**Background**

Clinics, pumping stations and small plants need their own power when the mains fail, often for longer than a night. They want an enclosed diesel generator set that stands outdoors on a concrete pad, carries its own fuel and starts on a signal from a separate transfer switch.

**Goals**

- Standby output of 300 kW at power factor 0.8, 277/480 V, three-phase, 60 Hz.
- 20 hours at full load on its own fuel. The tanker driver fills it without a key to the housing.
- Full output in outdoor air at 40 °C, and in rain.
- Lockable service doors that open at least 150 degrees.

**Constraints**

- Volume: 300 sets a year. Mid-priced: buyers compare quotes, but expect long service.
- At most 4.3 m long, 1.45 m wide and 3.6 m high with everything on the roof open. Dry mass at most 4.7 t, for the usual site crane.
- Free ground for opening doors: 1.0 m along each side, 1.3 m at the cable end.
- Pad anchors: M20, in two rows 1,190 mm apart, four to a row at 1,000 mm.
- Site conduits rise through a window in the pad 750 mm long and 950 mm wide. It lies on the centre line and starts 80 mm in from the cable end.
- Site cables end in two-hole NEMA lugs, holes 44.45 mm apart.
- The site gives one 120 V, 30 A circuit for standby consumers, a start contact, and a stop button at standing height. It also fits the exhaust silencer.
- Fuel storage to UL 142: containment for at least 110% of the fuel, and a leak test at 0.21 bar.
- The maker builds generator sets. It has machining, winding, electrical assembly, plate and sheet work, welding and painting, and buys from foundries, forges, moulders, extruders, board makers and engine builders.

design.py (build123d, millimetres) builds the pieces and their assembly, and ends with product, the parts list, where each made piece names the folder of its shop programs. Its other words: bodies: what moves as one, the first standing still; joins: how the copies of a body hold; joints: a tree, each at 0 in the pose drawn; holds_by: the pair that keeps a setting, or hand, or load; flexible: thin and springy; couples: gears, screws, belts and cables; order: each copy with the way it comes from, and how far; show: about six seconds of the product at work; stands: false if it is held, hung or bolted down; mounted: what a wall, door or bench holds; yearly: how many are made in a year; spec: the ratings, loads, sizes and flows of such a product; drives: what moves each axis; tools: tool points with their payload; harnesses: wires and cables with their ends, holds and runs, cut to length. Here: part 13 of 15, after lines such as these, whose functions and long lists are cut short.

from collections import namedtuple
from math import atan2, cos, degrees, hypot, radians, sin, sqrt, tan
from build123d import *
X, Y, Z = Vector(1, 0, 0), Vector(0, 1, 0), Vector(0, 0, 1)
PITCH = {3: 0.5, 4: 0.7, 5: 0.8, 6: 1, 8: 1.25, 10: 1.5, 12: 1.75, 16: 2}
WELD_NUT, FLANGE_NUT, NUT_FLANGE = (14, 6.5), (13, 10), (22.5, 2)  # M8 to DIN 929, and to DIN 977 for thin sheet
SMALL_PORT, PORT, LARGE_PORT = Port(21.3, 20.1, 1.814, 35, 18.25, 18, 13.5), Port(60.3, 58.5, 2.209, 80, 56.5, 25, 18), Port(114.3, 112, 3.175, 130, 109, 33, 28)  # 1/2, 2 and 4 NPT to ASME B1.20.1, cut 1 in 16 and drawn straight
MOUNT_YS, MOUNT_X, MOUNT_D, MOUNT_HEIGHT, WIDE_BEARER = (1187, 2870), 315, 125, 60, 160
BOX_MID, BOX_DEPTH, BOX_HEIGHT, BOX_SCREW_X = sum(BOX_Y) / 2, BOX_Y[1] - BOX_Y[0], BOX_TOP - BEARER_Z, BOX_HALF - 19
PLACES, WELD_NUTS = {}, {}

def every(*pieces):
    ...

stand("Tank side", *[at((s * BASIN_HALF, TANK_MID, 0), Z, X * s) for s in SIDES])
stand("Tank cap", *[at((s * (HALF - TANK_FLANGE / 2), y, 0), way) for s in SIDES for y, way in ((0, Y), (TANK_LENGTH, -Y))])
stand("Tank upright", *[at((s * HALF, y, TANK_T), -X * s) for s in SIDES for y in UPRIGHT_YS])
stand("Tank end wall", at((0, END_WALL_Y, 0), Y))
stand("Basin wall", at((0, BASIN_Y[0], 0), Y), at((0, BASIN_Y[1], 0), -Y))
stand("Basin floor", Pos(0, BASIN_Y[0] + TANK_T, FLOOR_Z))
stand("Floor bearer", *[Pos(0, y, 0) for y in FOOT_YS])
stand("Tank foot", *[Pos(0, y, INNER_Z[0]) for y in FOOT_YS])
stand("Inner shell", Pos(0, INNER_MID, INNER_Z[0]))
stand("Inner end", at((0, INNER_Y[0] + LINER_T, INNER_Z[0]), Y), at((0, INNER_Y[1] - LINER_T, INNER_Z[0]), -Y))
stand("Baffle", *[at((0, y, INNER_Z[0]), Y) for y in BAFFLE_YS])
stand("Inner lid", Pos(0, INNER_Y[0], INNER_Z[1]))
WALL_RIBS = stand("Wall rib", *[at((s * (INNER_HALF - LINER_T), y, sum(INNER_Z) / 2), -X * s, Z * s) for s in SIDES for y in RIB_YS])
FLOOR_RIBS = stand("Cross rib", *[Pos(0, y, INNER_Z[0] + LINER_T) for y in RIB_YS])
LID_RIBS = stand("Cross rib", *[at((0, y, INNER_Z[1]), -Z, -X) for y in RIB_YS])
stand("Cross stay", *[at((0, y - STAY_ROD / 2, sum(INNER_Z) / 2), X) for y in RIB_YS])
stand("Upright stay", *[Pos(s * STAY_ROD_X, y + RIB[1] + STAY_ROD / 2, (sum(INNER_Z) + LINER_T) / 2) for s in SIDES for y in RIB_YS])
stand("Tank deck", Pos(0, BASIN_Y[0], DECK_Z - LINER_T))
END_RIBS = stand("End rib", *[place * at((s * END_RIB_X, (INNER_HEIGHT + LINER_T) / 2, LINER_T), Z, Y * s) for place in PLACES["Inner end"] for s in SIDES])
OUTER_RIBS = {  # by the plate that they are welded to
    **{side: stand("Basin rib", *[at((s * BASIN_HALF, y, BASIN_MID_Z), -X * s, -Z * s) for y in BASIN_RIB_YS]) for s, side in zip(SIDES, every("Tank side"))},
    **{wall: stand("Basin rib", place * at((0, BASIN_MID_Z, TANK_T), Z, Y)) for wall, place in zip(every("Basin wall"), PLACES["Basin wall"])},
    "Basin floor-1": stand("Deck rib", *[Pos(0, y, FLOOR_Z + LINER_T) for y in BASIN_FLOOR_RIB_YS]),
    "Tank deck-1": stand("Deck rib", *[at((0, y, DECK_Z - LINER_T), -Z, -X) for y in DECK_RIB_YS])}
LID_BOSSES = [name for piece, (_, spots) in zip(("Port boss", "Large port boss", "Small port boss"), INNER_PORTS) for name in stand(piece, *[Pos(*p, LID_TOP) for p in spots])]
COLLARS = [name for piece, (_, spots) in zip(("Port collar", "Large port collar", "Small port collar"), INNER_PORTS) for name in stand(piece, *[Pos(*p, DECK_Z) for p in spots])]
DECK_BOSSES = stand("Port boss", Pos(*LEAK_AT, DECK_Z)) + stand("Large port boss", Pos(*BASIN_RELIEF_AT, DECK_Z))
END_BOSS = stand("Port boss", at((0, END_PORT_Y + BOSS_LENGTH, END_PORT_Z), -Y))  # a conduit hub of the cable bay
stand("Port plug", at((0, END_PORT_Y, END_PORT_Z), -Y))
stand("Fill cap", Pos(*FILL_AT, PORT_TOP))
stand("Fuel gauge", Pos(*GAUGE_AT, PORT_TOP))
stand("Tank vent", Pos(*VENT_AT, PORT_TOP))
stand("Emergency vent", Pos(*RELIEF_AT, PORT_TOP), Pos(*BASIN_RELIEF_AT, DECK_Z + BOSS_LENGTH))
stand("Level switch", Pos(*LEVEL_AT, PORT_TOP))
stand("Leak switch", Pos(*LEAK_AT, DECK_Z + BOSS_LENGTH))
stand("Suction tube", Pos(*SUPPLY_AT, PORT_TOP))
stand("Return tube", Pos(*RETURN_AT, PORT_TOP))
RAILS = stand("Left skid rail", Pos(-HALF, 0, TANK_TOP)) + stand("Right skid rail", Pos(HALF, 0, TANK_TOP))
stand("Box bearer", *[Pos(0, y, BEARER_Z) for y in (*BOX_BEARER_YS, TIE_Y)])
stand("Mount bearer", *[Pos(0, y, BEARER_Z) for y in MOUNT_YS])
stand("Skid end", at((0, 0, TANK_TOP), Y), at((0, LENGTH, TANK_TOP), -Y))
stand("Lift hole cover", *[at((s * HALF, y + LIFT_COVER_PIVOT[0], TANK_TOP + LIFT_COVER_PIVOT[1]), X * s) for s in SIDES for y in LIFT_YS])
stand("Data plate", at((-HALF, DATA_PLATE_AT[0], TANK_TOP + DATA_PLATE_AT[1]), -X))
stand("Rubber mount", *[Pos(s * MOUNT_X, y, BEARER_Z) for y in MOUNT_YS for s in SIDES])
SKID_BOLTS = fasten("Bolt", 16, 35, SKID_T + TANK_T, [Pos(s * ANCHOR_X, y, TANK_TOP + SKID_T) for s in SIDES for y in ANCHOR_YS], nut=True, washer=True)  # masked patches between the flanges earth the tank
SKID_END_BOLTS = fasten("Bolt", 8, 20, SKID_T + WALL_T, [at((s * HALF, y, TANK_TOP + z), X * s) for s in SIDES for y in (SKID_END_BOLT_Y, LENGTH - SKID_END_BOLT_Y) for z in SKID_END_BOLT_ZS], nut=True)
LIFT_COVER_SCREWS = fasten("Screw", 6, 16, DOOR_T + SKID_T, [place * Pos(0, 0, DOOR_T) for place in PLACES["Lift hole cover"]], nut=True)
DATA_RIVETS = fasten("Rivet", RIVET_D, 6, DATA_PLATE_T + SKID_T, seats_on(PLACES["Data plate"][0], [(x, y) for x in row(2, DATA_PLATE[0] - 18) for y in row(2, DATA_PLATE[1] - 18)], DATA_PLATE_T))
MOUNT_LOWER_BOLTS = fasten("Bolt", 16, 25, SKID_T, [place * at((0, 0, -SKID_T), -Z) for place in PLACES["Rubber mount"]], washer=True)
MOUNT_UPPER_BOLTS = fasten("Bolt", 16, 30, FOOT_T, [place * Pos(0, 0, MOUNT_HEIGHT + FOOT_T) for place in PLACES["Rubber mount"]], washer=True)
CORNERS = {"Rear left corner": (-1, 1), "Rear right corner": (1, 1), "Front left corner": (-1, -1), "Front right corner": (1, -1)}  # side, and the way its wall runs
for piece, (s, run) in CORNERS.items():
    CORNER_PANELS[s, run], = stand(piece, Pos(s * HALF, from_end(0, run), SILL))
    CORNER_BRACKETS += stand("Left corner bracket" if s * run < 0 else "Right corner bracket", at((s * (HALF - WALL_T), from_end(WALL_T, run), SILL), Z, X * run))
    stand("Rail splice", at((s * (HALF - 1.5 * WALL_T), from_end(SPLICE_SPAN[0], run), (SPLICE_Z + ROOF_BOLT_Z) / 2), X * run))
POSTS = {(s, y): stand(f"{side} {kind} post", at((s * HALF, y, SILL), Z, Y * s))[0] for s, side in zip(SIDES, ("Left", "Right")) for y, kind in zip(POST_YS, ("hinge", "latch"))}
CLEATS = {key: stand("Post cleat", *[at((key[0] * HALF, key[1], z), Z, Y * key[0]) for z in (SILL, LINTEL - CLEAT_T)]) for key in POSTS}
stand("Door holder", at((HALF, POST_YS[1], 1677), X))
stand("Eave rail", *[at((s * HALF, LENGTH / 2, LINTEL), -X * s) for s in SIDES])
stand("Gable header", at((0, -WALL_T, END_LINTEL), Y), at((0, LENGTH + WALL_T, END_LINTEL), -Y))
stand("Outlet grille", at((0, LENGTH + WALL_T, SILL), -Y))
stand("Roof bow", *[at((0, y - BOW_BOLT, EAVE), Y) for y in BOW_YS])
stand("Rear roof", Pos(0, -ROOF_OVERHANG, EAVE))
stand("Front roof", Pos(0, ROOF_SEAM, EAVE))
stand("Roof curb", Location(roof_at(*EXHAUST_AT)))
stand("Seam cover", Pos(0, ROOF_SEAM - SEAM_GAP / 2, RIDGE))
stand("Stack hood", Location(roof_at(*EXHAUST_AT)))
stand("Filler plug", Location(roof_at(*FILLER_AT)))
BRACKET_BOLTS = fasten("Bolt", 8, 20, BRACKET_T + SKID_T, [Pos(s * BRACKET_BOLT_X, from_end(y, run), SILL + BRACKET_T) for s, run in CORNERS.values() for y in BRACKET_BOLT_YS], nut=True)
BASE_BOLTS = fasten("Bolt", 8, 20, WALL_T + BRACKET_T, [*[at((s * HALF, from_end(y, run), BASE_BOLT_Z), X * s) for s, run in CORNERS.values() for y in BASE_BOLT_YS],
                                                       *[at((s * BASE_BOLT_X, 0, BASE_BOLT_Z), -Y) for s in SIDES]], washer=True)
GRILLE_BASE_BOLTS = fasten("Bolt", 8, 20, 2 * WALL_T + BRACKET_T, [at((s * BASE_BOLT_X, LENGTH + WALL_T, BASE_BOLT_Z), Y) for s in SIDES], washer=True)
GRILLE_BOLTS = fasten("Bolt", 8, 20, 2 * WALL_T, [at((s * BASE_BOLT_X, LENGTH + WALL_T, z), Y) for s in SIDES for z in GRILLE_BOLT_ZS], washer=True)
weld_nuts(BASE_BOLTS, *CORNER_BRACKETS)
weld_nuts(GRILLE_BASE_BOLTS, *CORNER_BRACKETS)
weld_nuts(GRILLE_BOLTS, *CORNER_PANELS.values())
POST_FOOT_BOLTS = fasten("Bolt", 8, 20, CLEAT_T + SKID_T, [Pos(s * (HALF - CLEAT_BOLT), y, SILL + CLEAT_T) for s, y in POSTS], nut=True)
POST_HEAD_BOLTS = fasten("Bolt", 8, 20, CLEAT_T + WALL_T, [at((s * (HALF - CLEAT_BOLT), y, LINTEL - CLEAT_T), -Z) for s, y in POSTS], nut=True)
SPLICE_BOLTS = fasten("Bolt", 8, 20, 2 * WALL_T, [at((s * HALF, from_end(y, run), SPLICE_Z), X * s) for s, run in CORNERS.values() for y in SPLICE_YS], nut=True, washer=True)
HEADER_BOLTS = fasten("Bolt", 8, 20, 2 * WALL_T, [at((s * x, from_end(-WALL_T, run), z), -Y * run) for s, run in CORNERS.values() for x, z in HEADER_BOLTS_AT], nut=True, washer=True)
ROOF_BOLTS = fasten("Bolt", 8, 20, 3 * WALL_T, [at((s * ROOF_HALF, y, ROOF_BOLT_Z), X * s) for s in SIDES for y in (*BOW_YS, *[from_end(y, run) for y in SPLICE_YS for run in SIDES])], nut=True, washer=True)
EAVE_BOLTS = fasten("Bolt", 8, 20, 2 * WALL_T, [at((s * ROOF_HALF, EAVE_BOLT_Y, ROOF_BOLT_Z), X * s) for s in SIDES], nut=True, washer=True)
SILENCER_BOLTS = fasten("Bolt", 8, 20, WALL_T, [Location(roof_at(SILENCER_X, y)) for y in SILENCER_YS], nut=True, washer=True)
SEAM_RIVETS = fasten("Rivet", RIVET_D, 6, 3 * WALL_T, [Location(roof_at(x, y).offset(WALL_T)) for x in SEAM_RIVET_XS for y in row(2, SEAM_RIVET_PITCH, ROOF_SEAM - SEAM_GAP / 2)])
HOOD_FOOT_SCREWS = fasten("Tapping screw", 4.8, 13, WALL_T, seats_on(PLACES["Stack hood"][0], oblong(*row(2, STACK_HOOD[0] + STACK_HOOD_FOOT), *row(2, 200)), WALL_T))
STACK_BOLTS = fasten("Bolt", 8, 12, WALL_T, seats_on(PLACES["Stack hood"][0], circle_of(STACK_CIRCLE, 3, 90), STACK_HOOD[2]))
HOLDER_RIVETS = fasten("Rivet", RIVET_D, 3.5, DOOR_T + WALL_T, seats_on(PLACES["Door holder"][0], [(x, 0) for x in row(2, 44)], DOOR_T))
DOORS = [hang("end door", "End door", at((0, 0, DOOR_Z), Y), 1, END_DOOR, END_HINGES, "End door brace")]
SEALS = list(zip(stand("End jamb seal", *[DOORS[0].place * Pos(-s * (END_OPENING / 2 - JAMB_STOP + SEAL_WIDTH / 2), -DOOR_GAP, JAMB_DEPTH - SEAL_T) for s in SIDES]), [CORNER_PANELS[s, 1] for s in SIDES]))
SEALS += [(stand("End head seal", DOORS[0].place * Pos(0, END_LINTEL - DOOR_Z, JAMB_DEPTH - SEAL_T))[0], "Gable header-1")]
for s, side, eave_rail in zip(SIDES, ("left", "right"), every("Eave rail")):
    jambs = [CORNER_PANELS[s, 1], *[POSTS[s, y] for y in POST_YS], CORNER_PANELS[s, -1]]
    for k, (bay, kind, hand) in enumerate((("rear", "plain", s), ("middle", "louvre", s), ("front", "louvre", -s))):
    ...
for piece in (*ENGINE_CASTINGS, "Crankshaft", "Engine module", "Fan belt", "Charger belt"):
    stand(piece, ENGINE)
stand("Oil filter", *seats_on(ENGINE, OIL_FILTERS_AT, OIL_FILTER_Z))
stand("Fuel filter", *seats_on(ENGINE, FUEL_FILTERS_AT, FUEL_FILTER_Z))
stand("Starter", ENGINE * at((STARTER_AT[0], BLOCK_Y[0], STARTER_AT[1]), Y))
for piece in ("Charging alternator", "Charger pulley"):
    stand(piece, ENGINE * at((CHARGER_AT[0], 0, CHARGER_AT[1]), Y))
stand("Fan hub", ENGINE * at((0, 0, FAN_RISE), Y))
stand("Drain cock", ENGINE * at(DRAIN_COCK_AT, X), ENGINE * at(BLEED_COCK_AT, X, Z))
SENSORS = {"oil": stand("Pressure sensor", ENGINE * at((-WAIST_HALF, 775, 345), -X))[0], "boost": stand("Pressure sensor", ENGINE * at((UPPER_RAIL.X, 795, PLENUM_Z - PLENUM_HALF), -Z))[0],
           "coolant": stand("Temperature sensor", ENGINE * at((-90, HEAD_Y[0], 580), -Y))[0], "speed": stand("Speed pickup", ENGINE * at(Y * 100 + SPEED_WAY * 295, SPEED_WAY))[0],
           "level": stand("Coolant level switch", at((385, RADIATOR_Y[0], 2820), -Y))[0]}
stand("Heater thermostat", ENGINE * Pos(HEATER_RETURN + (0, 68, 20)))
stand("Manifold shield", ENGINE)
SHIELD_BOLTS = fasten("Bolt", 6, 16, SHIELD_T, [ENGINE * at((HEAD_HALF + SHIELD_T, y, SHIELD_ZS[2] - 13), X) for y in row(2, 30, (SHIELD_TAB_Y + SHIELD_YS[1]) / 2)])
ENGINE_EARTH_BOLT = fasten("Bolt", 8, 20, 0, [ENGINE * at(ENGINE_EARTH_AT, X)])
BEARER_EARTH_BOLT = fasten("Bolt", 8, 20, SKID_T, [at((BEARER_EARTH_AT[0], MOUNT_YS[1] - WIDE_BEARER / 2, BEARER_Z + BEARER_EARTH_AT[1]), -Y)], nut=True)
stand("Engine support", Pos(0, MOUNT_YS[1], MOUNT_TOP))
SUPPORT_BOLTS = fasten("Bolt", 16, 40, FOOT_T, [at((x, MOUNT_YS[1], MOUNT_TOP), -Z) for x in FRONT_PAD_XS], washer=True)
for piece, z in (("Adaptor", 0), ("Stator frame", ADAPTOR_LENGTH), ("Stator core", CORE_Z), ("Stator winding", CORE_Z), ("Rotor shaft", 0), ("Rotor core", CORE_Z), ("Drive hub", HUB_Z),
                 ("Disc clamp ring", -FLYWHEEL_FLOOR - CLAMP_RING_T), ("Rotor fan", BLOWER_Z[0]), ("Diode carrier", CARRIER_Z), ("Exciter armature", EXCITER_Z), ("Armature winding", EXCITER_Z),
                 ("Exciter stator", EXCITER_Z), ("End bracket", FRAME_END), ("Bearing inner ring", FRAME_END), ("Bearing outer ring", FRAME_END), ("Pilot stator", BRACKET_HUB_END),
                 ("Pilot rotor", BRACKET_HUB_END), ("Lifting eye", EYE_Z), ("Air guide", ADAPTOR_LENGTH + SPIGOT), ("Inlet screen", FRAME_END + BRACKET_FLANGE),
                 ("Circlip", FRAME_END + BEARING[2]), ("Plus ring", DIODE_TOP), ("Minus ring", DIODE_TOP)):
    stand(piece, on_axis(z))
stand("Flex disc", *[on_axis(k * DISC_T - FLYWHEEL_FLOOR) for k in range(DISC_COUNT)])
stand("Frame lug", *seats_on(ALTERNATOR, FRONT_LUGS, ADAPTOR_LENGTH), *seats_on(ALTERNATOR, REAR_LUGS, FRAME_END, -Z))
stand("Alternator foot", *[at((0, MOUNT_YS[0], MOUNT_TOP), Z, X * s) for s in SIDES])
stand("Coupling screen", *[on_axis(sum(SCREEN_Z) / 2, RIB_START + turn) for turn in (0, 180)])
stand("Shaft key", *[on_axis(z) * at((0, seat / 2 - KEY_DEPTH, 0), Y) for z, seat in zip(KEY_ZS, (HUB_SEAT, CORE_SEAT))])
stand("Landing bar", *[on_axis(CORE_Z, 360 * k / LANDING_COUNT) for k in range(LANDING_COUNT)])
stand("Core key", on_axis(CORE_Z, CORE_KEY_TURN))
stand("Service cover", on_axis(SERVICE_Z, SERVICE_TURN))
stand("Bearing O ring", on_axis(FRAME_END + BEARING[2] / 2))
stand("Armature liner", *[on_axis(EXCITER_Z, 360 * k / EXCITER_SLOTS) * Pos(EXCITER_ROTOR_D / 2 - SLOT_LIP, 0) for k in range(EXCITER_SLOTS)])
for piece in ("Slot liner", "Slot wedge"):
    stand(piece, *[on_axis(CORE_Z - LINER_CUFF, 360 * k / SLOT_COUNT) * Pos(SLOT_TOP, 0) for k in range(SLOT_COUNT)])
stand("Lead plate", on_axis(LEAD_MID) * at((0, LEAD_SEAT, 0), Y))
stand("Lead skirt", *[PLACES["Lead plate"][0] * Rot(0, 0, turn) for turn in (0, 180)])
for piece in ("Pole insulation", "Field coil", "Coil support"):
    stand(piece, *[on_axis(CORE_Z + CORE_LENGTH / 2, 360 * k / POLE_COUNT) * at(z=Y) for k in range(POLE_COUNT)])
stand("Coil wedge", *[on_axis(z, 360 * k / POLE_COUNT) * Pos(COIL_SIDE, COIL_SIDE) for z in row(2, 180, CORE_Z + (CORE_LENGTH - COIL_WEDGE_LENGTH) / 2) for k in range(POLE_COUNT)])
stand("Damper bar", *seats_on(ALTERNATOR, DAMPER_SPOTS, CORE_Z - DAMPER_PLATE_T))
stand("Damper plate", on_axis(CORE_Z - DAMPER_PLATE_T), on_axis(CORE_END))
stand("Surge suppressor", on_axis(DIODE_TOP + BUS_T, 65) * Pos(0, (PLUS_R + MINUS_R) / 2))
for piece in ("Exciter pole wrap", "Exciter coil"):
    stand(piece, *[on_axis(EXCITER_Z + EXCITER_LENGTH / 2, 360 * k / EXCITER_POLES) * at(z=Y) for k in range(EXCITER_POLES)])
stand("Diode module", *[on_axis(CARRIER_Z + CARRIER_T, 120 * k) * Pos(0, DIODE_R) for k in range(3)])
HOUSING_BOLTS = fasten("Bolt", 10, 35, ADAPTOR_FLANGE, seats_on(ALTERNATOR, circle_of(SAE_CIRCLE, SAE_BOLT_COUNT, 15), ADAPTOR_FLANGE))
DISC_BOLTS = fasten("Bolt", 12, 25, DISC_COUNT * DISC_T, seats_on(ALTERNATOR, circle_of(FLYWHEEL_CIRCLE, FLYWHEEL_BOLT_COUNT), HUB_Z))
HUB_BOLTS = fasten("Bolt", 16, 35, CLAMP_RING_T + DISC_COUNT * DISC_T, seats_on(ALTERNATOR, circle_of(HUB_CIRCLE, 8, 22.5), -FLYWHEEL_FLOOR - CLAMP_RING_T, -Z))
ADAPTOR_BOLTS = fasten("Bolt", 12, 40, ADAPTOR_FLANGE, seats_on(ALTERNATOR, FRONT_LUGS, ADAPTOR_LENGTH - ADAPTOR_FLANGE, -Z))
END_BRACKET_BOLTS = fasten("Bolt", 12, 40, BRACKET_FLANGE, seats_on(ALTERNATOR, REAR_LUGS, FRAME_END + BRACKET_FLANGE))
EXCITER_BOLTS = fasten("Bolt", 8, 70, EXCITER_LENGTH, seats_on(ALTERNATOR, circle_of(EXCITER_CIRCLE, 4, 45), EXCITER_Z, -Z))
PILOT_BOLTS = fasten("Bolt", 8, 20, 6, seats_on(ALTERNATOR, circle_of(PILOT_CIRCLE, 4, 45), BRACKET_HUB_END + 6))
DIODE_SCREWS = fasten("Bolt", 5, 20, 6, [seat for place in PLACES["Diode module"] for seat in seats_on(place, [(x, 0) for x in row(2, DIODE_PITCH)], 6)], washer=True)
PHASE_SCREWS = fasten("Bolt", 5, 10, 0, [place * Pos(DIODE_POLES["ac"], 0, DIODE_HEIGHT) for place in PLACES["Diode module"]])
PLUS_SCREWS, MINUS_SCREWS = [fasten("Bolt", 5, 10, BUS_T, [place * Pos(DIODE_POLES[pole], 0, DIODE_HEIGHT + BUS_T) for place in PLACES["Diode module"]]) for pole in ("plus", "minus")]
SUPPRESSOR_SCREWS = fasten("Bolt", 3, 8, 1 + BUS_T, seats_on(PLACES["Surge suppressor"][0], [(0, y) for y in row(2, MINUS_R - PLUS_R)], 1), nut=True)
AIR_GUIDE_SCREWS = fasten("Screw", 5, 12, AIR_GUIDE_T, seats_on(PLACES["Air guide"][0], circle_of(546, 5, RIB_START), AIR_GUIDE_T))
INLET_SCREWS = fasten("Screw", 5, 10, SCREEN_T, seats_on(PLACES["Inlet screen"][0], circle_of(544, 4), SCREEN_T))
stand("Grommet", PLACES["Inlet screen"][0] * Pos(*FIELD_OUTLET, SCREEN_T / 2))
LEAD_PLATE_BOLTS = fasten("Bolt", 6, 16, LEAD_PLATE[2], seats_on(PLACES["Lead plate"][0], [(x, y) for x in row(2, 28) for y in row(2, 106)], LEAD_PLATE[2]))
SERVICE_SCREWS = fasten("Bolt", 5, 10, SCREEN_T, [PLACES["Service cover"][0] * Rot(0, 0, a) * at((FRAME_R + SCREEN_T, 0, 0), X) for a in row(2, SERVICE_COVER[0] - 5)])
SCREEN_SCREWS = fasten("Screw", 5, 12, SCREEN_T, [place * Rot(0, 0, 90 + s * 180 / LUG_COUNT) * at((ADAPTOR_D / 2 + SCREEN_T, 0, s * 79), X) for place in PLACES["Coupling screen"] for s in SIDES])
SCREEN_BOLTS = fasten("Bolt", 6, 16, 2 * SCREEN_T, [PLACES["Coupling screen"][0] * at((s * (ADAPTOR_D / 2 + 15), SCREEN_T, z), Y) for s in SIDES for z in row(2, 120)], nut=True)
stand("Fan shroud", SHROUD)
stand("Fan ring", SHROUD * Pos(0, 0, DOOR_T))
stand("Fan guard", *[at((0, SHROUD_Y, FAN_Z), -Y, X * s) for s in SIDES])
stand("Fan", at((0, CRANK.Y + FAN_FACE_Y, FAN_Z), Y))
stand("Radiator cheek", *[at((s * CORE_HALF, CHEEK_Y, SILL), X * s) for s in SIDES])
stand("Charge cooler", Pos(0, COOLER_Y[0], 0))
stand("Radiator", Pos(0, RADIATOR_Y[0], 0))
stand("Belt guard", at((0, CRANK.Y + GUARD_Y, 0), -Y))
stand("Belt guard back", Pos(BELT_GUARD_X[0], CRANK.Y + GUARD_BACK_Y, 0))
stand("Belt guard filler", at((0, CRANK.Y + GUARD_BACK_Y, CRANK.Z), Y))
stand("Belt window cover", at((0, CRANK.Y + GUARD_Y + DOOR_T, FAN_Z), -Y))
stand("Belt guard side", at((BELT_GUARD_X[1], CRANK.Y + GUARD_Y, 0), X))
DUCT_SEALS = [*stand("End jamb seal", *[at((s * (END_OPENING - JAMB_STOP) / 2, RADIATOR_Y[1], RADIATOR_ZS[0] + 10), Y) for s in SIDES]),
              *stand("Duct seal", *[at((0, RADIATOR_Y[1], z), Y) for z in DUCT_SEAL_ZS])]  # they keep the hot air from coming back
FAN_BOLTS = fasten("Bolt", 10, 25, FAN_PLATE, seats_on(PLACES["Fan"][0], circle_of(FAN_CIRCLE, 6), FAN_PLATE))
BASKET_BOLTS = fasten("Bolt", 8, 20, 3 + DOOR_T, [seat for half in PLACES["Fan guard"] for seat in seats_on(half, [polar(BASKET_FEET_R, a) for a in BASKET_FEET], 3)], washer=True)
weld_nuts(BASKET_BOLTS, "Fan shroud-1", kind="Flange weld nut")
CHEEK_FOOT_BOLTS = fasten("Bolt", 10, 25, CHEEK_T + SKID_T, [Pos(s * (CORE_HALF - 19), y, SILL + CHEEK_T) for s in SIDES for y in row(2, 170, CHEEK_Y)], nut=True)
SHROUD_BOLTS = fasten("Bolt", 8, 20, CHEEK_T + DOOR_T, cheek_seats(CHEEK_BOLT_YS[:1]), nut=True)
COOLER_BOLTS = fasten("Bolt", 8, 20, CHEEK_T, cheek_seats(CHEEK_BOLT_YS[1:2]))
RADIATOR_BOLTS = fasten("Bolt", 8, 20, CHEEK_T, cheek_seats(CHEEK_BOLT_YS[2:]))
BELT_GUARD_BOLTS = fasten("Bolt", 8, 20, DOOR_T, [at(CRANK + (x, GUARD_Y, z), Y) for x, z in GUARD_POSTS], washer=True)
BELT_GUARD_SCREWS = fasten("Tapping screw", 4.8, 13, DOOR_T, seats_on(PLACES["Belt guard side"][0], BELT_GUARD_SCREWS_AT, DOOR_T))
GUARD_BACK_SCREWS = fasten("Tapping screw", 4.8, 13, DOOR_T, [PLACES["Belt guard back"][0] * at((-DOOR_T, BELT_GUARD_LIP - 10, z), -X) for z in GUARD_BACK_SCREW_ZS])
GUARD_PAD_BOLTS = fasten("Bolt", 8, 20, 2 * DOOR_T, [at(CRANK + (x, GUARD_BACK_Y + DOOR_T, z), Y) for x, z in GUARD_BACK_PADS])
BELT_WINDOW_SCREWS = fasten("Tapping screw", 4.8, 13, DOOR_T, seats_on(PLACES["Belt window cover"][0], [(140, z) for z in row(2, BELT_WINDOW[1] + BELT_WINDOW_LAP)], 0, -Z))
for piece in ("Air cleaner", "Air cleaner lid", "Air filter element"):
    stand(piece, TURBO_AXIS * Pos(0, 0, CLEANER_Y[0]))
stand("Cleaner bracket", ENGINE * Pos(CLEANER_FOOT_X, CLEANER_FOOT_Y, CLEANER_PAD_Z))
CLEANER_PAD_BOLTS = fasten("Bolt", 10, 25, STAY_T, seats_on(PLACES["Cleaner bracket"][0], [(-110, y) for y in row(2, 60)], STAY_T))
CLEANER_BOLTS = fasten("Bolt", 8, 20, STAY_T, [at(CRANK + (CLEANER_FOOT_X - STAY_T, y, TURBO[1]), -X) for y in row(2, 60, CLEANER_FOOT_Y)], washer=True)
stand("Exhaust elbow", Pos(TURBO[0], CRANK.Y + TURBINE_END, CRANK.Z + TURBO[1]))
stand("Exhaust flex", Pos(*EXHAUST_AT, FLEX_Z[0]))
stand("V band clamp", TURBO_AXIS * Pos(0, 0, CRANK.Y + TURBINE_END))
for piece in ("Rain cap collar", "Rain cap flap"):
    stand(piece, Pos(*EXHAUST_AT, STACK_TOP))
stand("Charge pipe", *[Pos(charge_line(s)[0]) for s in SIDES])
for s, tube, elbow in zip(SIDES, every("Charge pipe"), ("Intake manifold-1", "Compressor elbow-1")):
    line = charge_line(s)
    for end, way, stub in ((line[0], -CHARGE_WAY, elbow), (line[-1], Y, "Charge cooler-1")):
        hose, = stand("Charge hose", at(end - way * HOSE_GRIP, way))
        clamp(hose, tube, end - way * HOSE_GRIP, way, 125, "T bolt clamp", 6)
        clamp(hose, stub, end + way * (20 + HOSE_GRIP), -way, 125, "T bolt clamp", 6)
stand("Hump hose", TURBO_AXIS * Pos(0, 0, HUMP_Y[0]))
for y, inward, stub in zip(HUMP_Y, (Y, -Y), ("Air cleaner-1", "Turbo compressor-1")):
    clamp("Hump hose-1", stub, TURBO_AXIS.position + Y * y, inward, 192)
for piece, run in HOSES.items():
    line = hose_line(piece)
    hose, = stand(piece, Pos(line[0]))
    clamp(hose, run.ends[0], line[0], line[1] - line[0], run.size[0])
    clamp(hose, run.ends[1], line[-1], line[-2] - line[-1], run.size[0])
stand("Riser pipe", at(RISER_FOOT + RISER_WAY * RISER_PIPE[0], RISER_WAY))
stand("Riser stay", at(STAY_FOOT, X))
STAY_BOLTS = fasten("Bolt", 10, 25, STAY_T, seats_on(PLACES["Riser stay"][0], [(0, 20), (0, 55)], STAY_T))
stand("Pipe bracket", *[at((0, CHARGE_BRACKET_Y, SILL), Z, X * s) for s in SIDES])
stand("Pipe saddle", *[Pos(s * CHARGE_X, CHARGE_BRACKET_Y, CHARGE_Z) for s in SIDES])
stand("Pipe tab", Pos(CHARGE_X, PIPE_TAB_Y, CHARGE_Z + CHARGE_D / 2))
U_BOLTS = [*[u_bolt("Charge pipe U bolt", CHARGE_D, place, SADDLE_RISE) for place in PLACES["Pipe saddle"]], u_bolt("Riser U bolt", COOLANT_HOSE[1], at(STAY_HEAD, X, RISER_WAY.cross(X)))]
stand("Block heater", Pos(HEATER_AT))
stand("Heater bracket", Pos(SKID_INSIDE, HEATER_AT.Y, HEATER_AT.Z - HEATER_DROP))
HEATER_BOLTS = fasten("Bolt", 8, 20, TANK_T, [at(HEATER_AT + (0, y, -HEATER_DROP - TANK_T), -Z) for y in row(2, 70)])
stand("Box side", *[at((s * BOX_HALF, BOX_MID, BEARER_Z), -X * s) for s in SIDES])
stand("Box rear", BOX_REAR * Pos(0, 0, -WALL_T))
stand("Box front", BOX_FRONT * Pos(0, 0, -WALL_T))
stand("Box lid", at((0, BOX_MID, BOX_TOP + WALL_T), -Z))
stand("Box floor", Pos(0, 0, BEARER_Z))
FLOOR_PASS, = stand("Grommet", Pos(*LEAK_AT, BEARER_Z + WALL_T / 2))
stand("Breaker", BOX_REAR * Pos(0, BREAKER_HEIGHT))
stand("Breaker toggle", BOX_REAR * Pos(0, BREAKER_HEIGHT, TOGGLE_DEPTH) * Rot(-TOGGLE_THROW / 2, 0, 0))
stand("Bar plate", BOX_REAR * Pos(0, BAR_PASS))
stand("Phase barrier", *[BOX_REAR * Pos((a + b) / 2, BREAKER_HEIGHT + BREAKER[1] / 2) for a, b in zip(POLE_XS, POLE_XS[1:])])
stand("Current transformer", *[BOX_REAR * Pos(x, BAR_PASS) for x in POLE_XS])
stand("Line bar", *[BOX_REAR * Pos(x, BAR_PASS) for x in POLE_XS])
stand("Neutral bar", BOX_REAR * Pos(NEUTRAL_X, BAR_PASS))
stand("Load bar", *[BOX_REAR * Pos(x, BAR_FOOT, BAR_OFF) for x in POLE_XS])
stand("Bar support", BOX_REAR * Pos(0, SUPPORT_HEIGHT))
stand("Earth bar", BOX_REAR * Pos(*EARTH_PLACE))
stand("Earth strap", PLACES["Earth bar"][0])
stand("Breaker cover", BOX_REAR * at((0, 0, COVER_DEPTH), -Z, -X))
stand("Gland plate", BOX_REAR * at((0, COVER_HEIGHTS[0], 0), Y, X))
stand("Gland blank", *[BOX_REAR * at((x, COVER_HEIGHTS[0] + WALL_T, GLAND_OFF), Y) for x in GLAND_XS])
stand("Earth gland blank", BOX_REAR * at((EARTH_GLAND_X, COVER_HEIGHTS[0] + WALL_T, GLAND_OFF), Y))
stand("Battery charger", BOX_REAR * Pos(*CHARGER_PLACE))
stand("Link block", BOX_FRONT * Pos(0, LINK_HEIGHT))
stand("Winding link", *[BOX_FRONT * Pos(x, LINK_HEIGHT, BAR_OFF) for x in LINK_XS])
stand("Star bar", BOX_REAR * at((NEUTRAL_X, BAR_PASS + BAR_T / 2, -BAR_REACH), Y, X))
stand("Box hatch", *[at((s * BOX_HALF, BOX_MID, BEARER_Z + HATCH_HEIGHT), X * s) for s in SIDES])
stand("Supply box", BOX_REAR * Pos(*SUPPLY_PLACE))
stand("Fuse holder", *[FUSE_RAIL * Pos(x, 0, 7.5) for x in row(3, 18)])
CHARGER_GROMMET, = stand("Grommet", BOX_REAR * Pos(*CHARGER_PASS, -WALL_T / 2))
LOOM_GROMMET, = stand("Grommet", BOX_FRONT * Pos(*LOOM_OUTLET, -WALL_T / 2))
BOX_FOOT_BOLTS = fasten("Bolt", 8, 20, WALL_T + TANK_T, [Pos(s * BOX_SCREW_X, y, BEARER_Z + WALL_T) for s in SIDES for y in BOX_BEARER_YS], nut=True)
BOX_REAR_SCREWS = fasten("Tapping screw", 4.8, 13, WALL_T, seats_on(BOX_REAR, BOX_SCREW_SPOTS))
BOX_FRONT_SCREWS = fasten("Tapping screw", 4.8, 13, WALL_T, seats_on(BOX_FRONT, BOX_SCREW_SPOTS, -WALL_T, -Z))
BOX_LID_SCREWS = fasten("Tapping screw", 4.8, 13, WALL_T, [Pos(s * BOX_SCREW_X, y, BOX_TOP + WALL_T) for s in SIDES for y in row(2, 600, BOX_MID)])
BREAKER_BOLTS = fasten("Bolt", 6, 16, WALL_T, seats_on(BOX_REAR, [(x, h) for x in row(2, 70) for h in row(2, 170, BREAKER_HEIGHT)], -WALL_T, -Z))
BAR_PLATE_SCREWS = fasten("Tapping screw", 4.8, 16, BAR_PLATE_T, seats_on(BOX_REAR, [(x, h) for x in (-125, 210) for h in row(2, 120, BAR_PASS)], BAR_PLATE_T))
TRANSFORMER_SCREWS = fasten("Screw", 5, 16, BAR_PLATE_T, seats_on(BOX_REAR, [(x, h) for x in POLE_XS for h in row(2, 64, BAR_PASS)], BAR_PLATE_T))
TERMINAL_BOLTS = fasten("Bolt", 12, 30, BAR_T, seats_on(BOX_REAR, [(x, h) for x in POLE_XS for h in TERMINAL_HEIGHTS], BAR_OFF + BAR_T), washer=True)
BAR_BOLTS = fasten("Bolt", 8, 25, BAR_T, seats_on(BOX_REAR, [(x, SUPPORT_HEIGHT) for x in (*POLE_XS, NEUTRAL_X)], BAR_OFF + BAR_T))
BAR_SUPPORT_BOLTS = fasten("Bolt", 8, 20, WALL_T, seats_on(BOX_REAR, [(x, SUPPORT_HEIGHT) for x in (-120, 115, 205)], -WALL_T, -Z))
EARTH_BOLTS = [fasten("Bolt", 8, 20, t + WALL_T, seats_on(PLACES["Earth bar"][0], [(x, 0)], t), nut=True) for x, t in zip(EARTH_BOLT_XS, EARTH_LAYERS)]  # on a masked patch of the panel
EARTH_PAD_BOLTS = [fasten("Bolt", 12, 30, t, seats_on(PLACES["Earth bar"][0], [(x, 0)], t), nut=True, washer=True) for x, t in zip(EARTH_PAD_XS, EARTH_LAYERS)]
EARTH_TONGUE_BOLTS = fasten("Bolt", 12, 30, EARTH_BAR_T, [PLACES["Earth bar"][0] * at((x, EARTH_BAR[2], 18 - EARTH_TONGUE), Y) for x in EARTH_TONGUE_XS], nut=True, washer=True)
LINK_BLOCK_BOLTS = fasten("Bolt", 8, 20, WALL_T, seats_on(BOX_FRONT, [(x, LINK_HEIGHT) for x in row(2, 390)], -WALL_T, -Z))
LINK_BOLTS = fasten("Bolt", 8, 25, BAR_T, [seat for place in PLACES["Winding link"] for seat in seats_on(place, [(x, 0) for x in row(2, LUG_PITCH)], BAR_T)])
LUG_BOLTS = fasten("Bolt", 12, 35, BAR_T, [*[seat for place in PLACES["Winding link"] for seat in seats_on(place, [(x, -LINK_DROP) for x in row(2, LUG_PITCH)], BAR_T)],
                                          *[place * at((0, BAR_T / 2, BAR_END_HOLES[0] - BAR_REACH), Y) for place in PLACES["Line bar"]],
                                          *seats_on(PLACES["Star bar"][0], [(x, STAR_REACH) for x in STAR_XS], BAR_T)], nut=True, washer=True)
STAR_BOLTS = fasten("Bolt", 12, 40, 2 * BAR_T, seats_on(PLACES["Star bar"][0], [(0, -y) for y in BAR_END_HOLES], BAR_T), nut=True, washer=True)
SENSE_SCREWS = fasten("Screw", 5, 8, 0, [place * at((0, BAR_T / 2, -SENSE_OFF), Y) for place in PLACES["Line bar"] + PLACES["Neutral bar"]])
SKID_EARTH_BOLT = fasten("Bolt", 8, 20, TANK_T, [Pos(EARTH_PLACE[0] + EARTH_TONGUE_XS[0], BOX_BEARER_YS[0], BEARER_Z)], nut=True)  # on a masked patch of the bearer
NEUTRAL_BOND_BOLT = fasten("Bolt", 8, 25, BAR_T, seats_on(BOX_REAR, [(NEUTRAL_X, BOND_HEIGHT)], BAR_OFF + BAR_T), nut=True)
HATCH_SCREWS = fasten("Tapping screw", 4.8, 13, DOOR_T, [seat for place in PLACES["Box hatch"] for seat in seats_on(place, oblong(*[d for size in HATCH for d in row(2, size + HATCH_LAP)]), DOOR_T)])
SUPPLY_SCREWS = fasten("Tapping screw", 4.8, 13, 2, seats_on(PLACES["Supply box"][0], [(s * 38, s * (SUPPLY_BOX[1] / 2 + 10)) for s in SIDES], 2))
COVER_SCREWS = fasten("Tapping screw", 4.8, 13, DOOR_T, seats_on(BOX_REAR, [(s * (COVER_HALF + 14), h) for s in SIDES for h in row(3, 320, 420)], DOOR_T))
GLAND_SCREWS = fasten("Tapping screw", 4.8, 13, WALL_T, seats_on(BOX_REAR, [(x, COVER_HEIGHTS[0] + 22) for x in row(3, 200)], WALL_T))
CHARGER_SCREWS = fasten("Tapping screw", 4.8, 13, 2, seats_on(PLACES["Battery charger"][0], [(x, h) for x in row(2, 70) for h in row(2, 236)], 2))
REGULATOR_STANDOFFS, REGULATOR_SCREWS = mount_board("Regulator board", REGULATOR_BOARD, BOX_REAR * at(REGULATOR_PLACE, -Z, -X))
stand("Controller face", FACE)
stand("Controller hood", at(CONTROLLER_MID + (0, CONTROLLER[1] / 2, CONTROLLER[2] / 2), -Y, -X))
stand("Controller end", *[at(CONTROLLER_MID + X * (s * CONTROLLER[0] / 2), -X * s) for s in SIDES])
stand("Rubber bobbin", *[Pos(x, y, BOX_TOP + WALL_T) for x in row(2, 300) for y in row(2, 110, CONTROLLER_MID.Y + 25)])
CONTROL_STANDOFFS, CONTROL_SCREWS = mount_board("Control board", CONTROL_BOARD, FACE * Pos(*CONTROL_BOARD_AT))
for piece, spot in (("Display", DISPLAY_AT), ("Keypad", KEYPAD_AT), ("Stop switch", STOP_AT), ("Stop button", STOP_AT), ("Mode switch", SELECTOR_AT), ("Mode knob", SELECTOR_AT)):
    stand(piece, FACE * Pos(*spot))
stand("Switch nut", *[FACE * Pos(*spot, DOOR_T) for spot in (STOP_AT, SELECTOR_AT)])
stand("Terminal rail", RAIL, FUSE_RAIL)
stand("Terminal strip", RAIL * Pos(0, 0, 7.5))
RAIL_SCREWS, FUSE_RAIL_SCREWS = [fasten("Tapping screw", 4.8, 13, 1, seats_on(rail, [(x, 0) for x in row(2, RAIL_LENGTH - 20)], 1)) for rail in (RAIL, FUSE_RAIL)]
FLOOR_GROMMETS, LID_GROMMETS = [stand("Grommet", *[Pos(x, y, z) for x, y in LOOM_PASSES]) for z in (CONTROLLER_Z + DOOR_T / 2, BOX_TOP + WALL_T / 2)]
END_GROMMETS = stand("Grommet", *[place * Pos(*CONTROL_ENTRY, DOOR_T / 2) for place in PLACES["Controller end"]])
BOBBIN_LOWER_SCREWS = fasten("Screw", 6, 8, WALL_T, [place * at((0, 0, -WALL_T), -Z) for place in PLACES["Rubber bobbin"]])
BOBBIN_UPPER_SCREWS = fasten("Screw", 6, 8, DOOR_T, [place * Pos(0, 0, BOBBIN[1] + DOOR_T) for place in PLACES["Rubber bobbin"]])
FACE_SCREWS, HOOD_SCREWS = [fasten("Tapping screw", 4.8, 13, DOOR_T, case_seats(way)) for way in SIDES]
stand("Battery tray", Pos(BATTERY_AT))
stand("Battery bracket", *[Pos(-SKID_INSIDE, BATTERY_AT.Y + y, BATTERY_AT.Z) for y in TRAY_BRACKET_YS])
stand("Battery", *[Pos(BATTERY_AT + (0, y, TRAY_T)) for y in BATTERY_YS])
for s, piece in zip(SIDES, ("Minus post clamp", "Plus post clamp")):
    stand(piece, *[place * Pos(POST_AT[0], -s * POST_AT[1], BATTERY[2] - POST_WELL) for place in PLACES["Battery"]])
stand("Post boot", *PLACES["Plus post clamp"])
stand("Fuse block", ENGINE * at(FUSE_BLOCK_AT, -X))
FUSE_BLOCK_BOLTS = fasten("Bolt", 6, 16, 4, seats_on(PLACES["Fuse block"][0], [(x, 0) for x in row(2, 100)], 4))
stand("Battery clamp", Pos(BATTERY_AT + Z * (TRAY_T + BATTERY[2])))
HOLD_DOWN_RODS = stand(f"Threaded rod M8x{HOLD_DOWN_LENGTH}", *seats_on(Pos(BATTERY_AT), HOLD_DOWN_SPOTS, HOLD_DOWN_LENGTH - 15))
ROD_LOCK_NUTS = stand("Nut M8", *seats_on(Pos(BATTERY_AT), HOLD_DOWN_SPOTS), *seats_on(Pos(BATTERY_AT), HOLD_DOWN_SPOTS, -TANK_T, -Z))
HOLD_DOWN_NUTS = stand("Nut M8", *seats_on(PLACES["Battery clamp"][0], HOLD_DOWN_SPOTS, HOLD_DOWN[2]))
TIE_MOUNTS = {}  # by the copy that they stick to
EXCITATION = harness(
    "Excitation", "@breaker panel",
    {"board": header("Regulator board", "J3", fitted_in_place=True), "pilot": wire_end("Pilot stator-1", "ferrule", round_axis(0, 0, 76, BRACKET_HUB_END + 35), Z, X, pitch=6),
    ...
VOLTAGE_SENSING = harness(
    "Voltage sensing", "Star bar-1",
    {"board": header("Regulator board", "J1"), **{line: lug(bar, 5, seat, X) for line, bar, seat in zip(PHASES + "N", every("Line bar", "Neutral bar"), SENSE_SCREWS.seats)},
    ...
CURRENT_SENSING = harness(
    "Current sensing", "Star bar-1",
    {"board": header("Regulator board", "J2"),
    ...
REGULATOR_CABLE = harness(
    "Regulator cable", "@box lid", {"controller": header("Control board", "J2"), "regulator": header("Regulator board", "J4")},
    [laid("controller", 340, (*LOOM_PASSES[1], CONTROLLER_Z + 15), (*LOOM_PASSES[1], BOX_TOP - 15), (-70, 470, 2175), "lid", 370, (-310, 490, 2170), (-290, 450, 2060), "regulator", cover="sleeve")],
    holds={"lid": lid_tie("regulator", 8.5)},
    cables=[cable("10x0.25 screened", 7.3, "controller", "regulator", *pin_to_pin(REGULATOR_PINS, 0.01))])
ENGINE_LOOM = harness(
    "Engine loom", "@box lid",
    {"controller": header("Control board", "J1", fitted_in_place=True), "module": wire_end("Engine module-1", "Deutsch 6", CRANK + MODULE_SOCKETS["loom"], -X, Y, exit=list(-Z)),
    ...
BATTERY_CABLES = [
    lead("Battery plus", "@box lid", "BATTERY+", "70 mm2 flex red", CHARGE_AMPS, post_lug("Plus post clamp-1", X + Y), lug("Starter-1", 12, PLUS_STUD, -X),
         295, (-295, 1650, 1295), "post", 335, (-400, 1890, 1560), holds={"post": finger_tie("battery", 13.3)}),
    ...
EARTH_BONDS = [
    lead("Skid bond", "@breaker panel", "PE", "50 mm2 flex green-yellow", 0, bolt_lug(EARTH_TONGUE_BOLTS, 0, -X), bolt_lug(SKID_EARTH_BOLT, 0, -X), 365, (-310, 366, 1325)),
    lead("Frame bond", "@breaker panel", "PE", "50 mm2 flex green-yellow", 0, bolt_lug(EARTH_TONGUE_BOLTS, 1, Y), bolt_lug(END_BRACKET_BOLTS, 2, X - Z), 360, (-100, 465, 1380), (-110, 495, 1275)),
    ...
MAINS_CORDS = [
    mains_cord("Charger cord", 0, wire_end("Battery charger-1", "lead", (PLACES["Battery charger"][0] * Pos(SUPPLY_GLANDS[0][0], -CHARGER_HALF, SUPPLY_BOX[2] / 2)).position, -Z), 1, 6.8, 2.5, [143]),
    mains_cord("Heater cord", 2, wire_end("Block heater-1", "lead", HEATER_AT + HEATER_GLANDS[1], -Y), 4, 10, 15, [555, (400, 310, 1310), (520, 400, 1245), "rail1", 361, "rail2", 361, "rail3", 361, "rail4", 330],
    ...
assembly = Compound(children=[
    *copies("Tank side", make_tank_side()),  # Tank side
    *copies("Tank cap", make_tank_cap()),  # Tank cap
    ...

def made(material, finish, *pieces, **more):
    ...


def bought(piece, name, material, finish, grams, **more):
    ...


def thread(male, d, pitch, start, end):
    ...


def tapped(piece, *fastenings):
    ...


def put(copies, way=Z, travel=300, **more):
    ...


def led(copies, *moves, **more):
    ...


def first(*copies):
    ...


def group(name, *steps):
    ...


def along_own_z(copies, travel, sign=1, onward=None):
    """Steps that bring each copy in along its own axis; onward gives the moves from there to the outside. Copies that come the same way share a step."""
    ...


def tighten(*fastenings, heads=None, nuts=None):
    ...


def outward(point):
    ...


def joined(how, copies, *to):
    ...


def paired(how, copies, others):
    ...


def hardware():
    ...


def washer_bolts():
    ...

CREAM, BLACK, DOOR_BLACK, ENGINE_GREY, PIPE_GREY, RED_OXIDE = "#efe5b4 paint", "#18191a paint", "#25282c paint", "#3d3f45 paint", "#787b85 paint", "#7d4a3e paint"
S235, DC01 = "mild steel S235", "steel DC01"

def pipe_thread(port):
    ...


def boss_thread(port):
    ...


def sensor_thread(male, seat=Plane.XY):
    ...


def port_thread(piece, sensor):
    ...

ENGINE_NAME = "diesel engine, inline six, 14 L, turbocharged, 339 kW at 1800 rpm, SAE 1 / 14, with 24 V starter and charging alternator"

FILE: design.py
def own(piece, threads):
    """Of a pattern that spans several copies, the threads that lie in the first."""
    places = [place.position for place in PLACES[piece]]
    return [t for t in threads if min(places, key=lambda p: (p - (PLACES[piece][0] * Pos(*t["from"])).position).length) is places[0]]


PANEL_THREAD = [thread(True, 22, 1.5, (0, 0, 0), (0, 0, 14))]
ELECTRIC_JOINS = [
    *joined("press", REGULATOR_STANDOFFS, "Box rear-1"), *joined("press", CONTROL_STANDOFFS, "Controller face-1"),
    ["Display-1", "Controller face-1", "snap"], ["Keypad-1", "Controller face-1", "glue"],
    ["Terminal strip-1", "Terminal rail-1", "snap"], *joined("snap", every("Fuse holder"), "Terminal rail-2"), *joined("snap", every("Gland blank", "Earth gland blank"), "Gland plate-1"),
    [CHARGER_GROMMET, "Box rear-1", "snap"], [LOOM_GROMMET, "Box front-1", "snap"], *joined("snap", LID_GROMMETS, "Box lid-1"), *joined("snap", FLOOR_GROMMETS, "Controller face-1"), *paired("snap", END_GROMMETS, every("Controller end")),
    [FLOOR_PASS, "Box floor-1", "snap"], *joined("snap", every("Push mount"), "Box lid-1"), *joined("press", every("Phase barrier"), "Breaker-1"), *paired("press", every("Post boot"), every("Plus post clamp")),
    *paired("clamp", every("Minus post clamp", "Plus post clamp"), 2 * every("Battery")),
    *[join for panel, mounts in TIE_MOUNTS.items() for join in joined("glue", mounts, panel)],
]

ELECTRIC_ORDER = [
    group("breaker panel", first("Box rear-1"), *along_own_z(TIE_MOUNTS["Box rear-1"], 30), put(REGULATOR_STANDOFFS, -Y, 30), put("Regulator board-1", Y, 50), *tighten(REGULATOR_SCREWS),
          put(every("Breaker", "Breaker toggle"), -Y, 50), *tighten(BREAKER_BOLTS), put(every("Bar plate", "Bar support", "Earth bar", "Gland plate", "Battery charger", "Supply box"), -Y, 200), put("Earth strap-1", -Y, 200),
          *tighten(BAR_PLATE_SCREWS, BAR_SUPPORT_BOLTS, *EARTH_BOLTS, GLAND_SCREWS, CHARGER_SCREWS, SUPPLY_SCREWS), put(every("Gland blank", "Earth gland blank"), Z, 20), put(CHARGER_GROMMET, -Y, 20),
          put("Terminal rail-2", Y, 30), *tighten(FUSE_RAIL_SCREWS), *[put(holder, Y, 30) for holder in every("Fuse holder")],
          put(every("Current transformer"), Y, 60), *tighten(TRANSFORMER_SCREWS), put(every("Line bar", "Neutral bar", "Load bar"), -Y), *tighten(TERMINAL_BOLTS, BAR_BOLTS),
          put("Star bar-1", Z, 50), *tighten(STAR_BOLTS, SENSE_SCREWS), *tighten(NEUTRAL_BOND_BOLT, nuts=lambda p: (X * 60, -Y * 100)),
          *tighten(*EARTH_PAD_BOLTS, EARTH_TONGUE_BOLTS), put(every("Phase barrier"))),
    group("link panel", first("Box front-1"), put(LOOM_GROMMET, -Y, 20), put("Link block-1", -Y, 50), *tighten(LINK_BLOCK_BOLTS), put(every("Winding link"), -Y, 50), *tighten(LINK_BOLTS)),
    group("controller", first("Controller face-1"), put(CONTROL_STANDOFFS, -Y, 30), put(every("Display", "Keypad"), -Y, 30),
          put(every("Stop switch", "Stop button"), -Y, 60), put(every("Mode switch", "Mode knob"), -Y, 60), put(every("Switch nut"), Y, 60),
          put("Control board-1", Y, 250), *tighten(CONTROL_SCREWS), put("Terminal rail-1"), *tighten(RAIL_SCREWS), put(["Terminal strip-1", *FLOOR_GROMMETS]),
          *along_own_z(every("Controller end"), 50, -1), *along_own_z(END_GROMMETS, 20, -1), *tighten(FACE_SCREWS)),
    group("box lid", first("Box lid-1"), put(every("Push mount"), -Z, 50), put(every("Rubber bobbin") + LID_GROMMETS, Z, 30), *tighten(BOBBIN_LOWER_SCREWS), put("@controller", Z, 50), *tighten(BOBBIN_UPPER_SCREWS)),
    group("left box side", first("Box side-1"), put(TIE_MOUNTS["Box side-1"], X, 50)),
    put("@left box side", Z, 1200), put("Box side-2", Z, 1200), *tighten(BOX_FOOT_BOLTS, heads=lambda p: (-outward(p) * 40, Z * 1100), nuts=lambda p: (-Z * 60, outward(p) * 80, -Y * 60, Z * 300, outward(p) * 300)),
    led("@link panel", Y * 5, Z * 1100), *tighten(BOX_FRONT_SCREWS),
    led("@breaker panel", -Y * 170, Z * 1100), *tighten(BOX_REAR_SCREWS),
    *along_own_z(LUG_BOLTS.screws, 40), *along_own_z(LUG_BOLTS.nuts, 25, onward=lambda p: (-Z * 50, Y * (BOX_MID - p.Y), Z * 400)),
    put("@box lid", Z, 100), *tighten(BOX_LID_SCREWS), put("Controller hood-1"), *tighten(HOOD_SCREWS), *along_own_z(every("Box hatch"), 30), *tighten(HATCH_SCREWS),
    led("Breaker cover-1", -Y * 120, Z * 1100), *tighten(COVER_SCREWS), put(every("Post boot"), Z, 60),
]
BATTERY_ORDER = [*[led(battery, Z * 215, -X * 400) for battery in every("Battery")], led("Battery clamp-1", Z * 30, -X * 300), put(HOLD_DOWN_NUTS, Z, 40),
                 put(every("Minus post clamp", "Plus post clamp"), Z, 40)]

product = {
    "name": "Enclosed diesel generator set, 300 kW, on a base tank",
    "yearly": 300,
    "pieces": {
        **hardware(),
        **washer_bolts(),
        **bought("Weld nut M8", "weld nut DIN 929 M8", S235, "steel", 5, threads=[thread(False, 8, PITCH[8], (0, 0, 0), (0, 0, WELD_NUT[1]))]),
        **bought("Flange weld nut M8", "flanged weld nut DIN 977 M8", S235, "steel", 11, threads=[thread(False, 8, PITCH[8], (0, 0, 0), (0, 0, FLANGE_NUT[1]))]),
        **made(S235, BLACK, "Tank side", "Tank cap", "Tank upright", "Tank end wall", "Basin wall", "Basin floor", "Floor bearer", "Tank foot", "Inner shell", "Inner end", "Baffle",
               "Inner lid", "Tank deck", "Port collar", "Large port collar", "Small port collar"),
        **made(S235, "steel", "Wall rib", "Cross rib", "End rib", "Basin rib", "Deck rib", "Cross stay", "Upright stay"),
        **made(S235, BLACK, "Port boss", threads=boss_thread(PORT)),
        **made(S235, BLACK, "Large port boss", threads=boss_thread(LARGE_PORT)),
        **made(S235, BLACK, "Small port boss", threads=boss_thread(SMALL_PORT)),
        **bought("Port plug", "square-head pipe plug 2 NPT", "cast iron", "dark grey paint", 480, threads=pipe_thread(PORT)),
        **bought("Fill cap", "lockable fill cap with riser 2 NPT", "steel", BLACK, 1100, threads=pipe_thread(PORT)),
        **bought("Fuel gauge", "float fuel gauge 2 NPT x 840", "aluminium", "aluminium", 600, threads=pipe_thread(PORT)),
        **bought("Tank vent", "mushroom vent with riser 2 NPT", "steel", BLACK, 2000, threads=pipe_thread(PORT)),
        **bought("Emergency vent", "weighted emergency vent 4 NPT", "cast iron", BLACK, 4500, threads=pipe_thread(LARGE_PORT)),
        **bought("Level switch", "float switch 24 V 0.5 A, 2 NPT x 640", "brass", "brass", 800, threads=pipe_thread(PORT)),
        **bought("Leak switch", "float switch 24 V 0.5 A, 2 NPT x 960", "brass", "brass", 900, threads=pipe_thread(PORT)),
        **bought("Suction tube", "dip tube with check valve and hose tail, 1/2 NPT x 835", "steel", "zinc steel", 550, threads=pipe_thread(SMALL_PORT)),
        **bought("Return tube", "dip tube with hose tail, 1/2 NPT x 700", "steel", "zinc steel", 480, threads=pipe_thread(SMALL_PORT)),
        **made(S235, CREAM, "Left skid rail", "Right skid rail"),
        **made(S235, BLACK, "Box bearer", "Mount bearer"),
        **made(DC01, BLACK, "Box floor"),
        **made(DC01, CREAM, "Skid end"),
        **made("galvanised steel DX51D", "zinc steel", "Lift hole cover"),
        **made("aluminium 5052-H32", "aluminium", "Data plate"),
        **bought("Rubber mount", "anti-vibration mount 125 x 60, M16 both ends, 1300 kg", "rubber NR", "black rubber", 1700,
                 threads=[thread(False, 16, 2, (0, 0, 0), (0, 0, 24)), thread(False, 16, 2, (0, 0, MOUNT_HEIGHT), (0, 0, MOUNT_HEIGHT - 24))]),
        **made(DC01, CREAM, *CORNERS, "Left corner bracket", "Right corner bracket", "Left hinge post", "Right hinge post", "Left latch post", "Right latch post", "Eave rail", "Rail splice",
               "Gable header", "Rear roof", "Front roof", "Seam cover"),
        **made("stainless steel 304", "stainless steel", "Stack hood", "Manifold shield"),
        **made(DC01, RED_OXIDE, "Roof bow"),
        **made(S235, CREAM, "Post cleat"),
        **made(DC01, DOOR_BLACK, "Outlet grille", "End door", "Left hung plain door", "Right hung plain door", "Left hung louvre door", "Right hung louvre door"),
        **made(S235, DOOR_BLACK, "Side door brace", "End door brace"),
        **made(S235, "zinc steel", "Latch cam"),
        **made("galvanised steel DX51D", "zinc steel", "Door holder"),
        **made("foam", "black rubber", "Side jamb seal", "End jamb seal", "Side head seal", "End head seal", "Duct seal"),
        **bought("Filler plug", "blind grommet for a hole of 100", "rubber EPDM", "black rubber", 60),
        **bought("Left hinge pin", "lift-off hinge 70 left, pin leaf", "stainless steel 304", "stainless steel", 45),
        **bought("Right hinge pin", "lift-off hinge 70 right, pin leaf", "stainless steel 304", "stainless steel", 45),
        **bought("Left hinge socket", "lift-off hinge 70 left, socket leaf", "stainless steel 304", "stainless steel", 35),
        **bought("Right hinge socket", "lift-off hinge 70 right, socket leaf", "stainless steel 304", "stainless steel", 35),
        **bought("Latch housing", "recessed quarter-turn latch with key lock", "zinc", "#3a3d42 paint", 380),
        **bought("Latch handle", "recessed quarter-turn latch with key lock", "zinc", "#3a3d42 paint", 220, threads=tapped("Latch handle", DOORS[0].cam_screw)),
        **bought("Engine", ENGINE_NAME, "cast iron", ENGINE_GREY, 480000, threads=tapped("Engine", FUSE_BLOCK_BOLTS, ENGINE_EARTH_BOLT)),
        **bought("Cylinder head", ENGINE_NAME, "cast iron", ENGINE_GREY, 195000, threads=port_thread("Cylinder head", "Heater thermostat") + tapped("Cylinder head", SHIELD_BOLTS)),
        **bought("Flywheel housing", ENGINE_NAME, "cast iron", ENGINE_GREY, 55000, threads=tapped("Flywheel housing", HOUSING_BOLTS, CLEANER_PAD_BOLTS)),
        **bought("Oil pan", ENGINE_NAME, "aluminium", ENGINE_GREY, 18000),
        **bought("Gear case", ENGINE_NAME, "cast iron", ENGINE_GREY, 70000, threads=tapped("Gear case", SUPPORT_BOLTS, BELT_GUARD_BOLTS, GUARD_PAD_BOLTS, STAY_BOLTS)),
        **bought("Water pump", ENGINE_NAME, "cast iron", ENGINE_GREY, 15000),
        **bought("Turbo core", ENGINE_NAME, "cast iron", ENGINE_GREY, 7000),
        **bought("Crankshaft", ENGINE_NAME, "steel", "blackened steel", 225000, threads=tapped("Crankshaft", DISC_BOLTS)),
        **bought("Rocker cover", ENGINE_NAME, "aluminium", "#a9adb8 paint", 12000),
        **bought("Exhaust manifold", ENGINE_NAME, "cast iron", "#6e5650 paint", 42000),
        **bought("Turbo compressor", ENGINE_NAME, "aluminium", "#7f8496 paint", 7500),
        **bought("Compressor elbow", ENGINE_NAME, "aluminium", "aluminium", 1500),
        **bought("Intake manifold", ENGINE_NAME, "aluminium", "aluminium", 11000),
        **bought("Engine module", ENGINE_NAME, "aluminium", "aluminium", 2500),
        **bought("Pressure sensor", ENGINE_NAME, "steel", "zinc steel", 70),
        **bought("Temperature sensor", ENGINE_NAME, "brass", "brass", 40),
        **bought("Speed pickup", ENGINE_NAME, "steel", "zinc steel", 60),
        **bought("Drain cock", ENGINE_NAME, "brass", "brass", 300),
        **bought("Coolant level switch", "coolant level switch 24 V 0.1 A, M14 x 1.5", "brass", "brass", 60, threads=sensor_thread(True)),
        **bought("Heater thermostat", "coolant thermostat 120 V 16 A, opens at 49 C, M14 x 1.5", "steel", "zinc steel", 110, threads=sensor_thread(True)),
        **bought("Oil filter", ENGINE_NAME, "steel", "white paint", 1700),
        **bought("Fuel filter", ENGINE_NAME, "steel", "white paint", 800),
        **bought("Starter", ENGINE_NAME, "steel", "black paint", 24000),
        **bought("Charging alternator", ENGINE_NAME, "aluminium", "aluminium", 8000),
        **bought("Charger pulley", ENGINE_NAME, "steel", "zinc steel", 1800),
        **bought("Fan hub", ENGINE_NAME, "cast iron", ENGINE_GREY, 14000, threads=tapped("Fan hub", FAN_BOLTS)),
        **bought("Fan belt", "ribbed belt 12PK 1900", "rubber EPDM", "black rubber", 420),
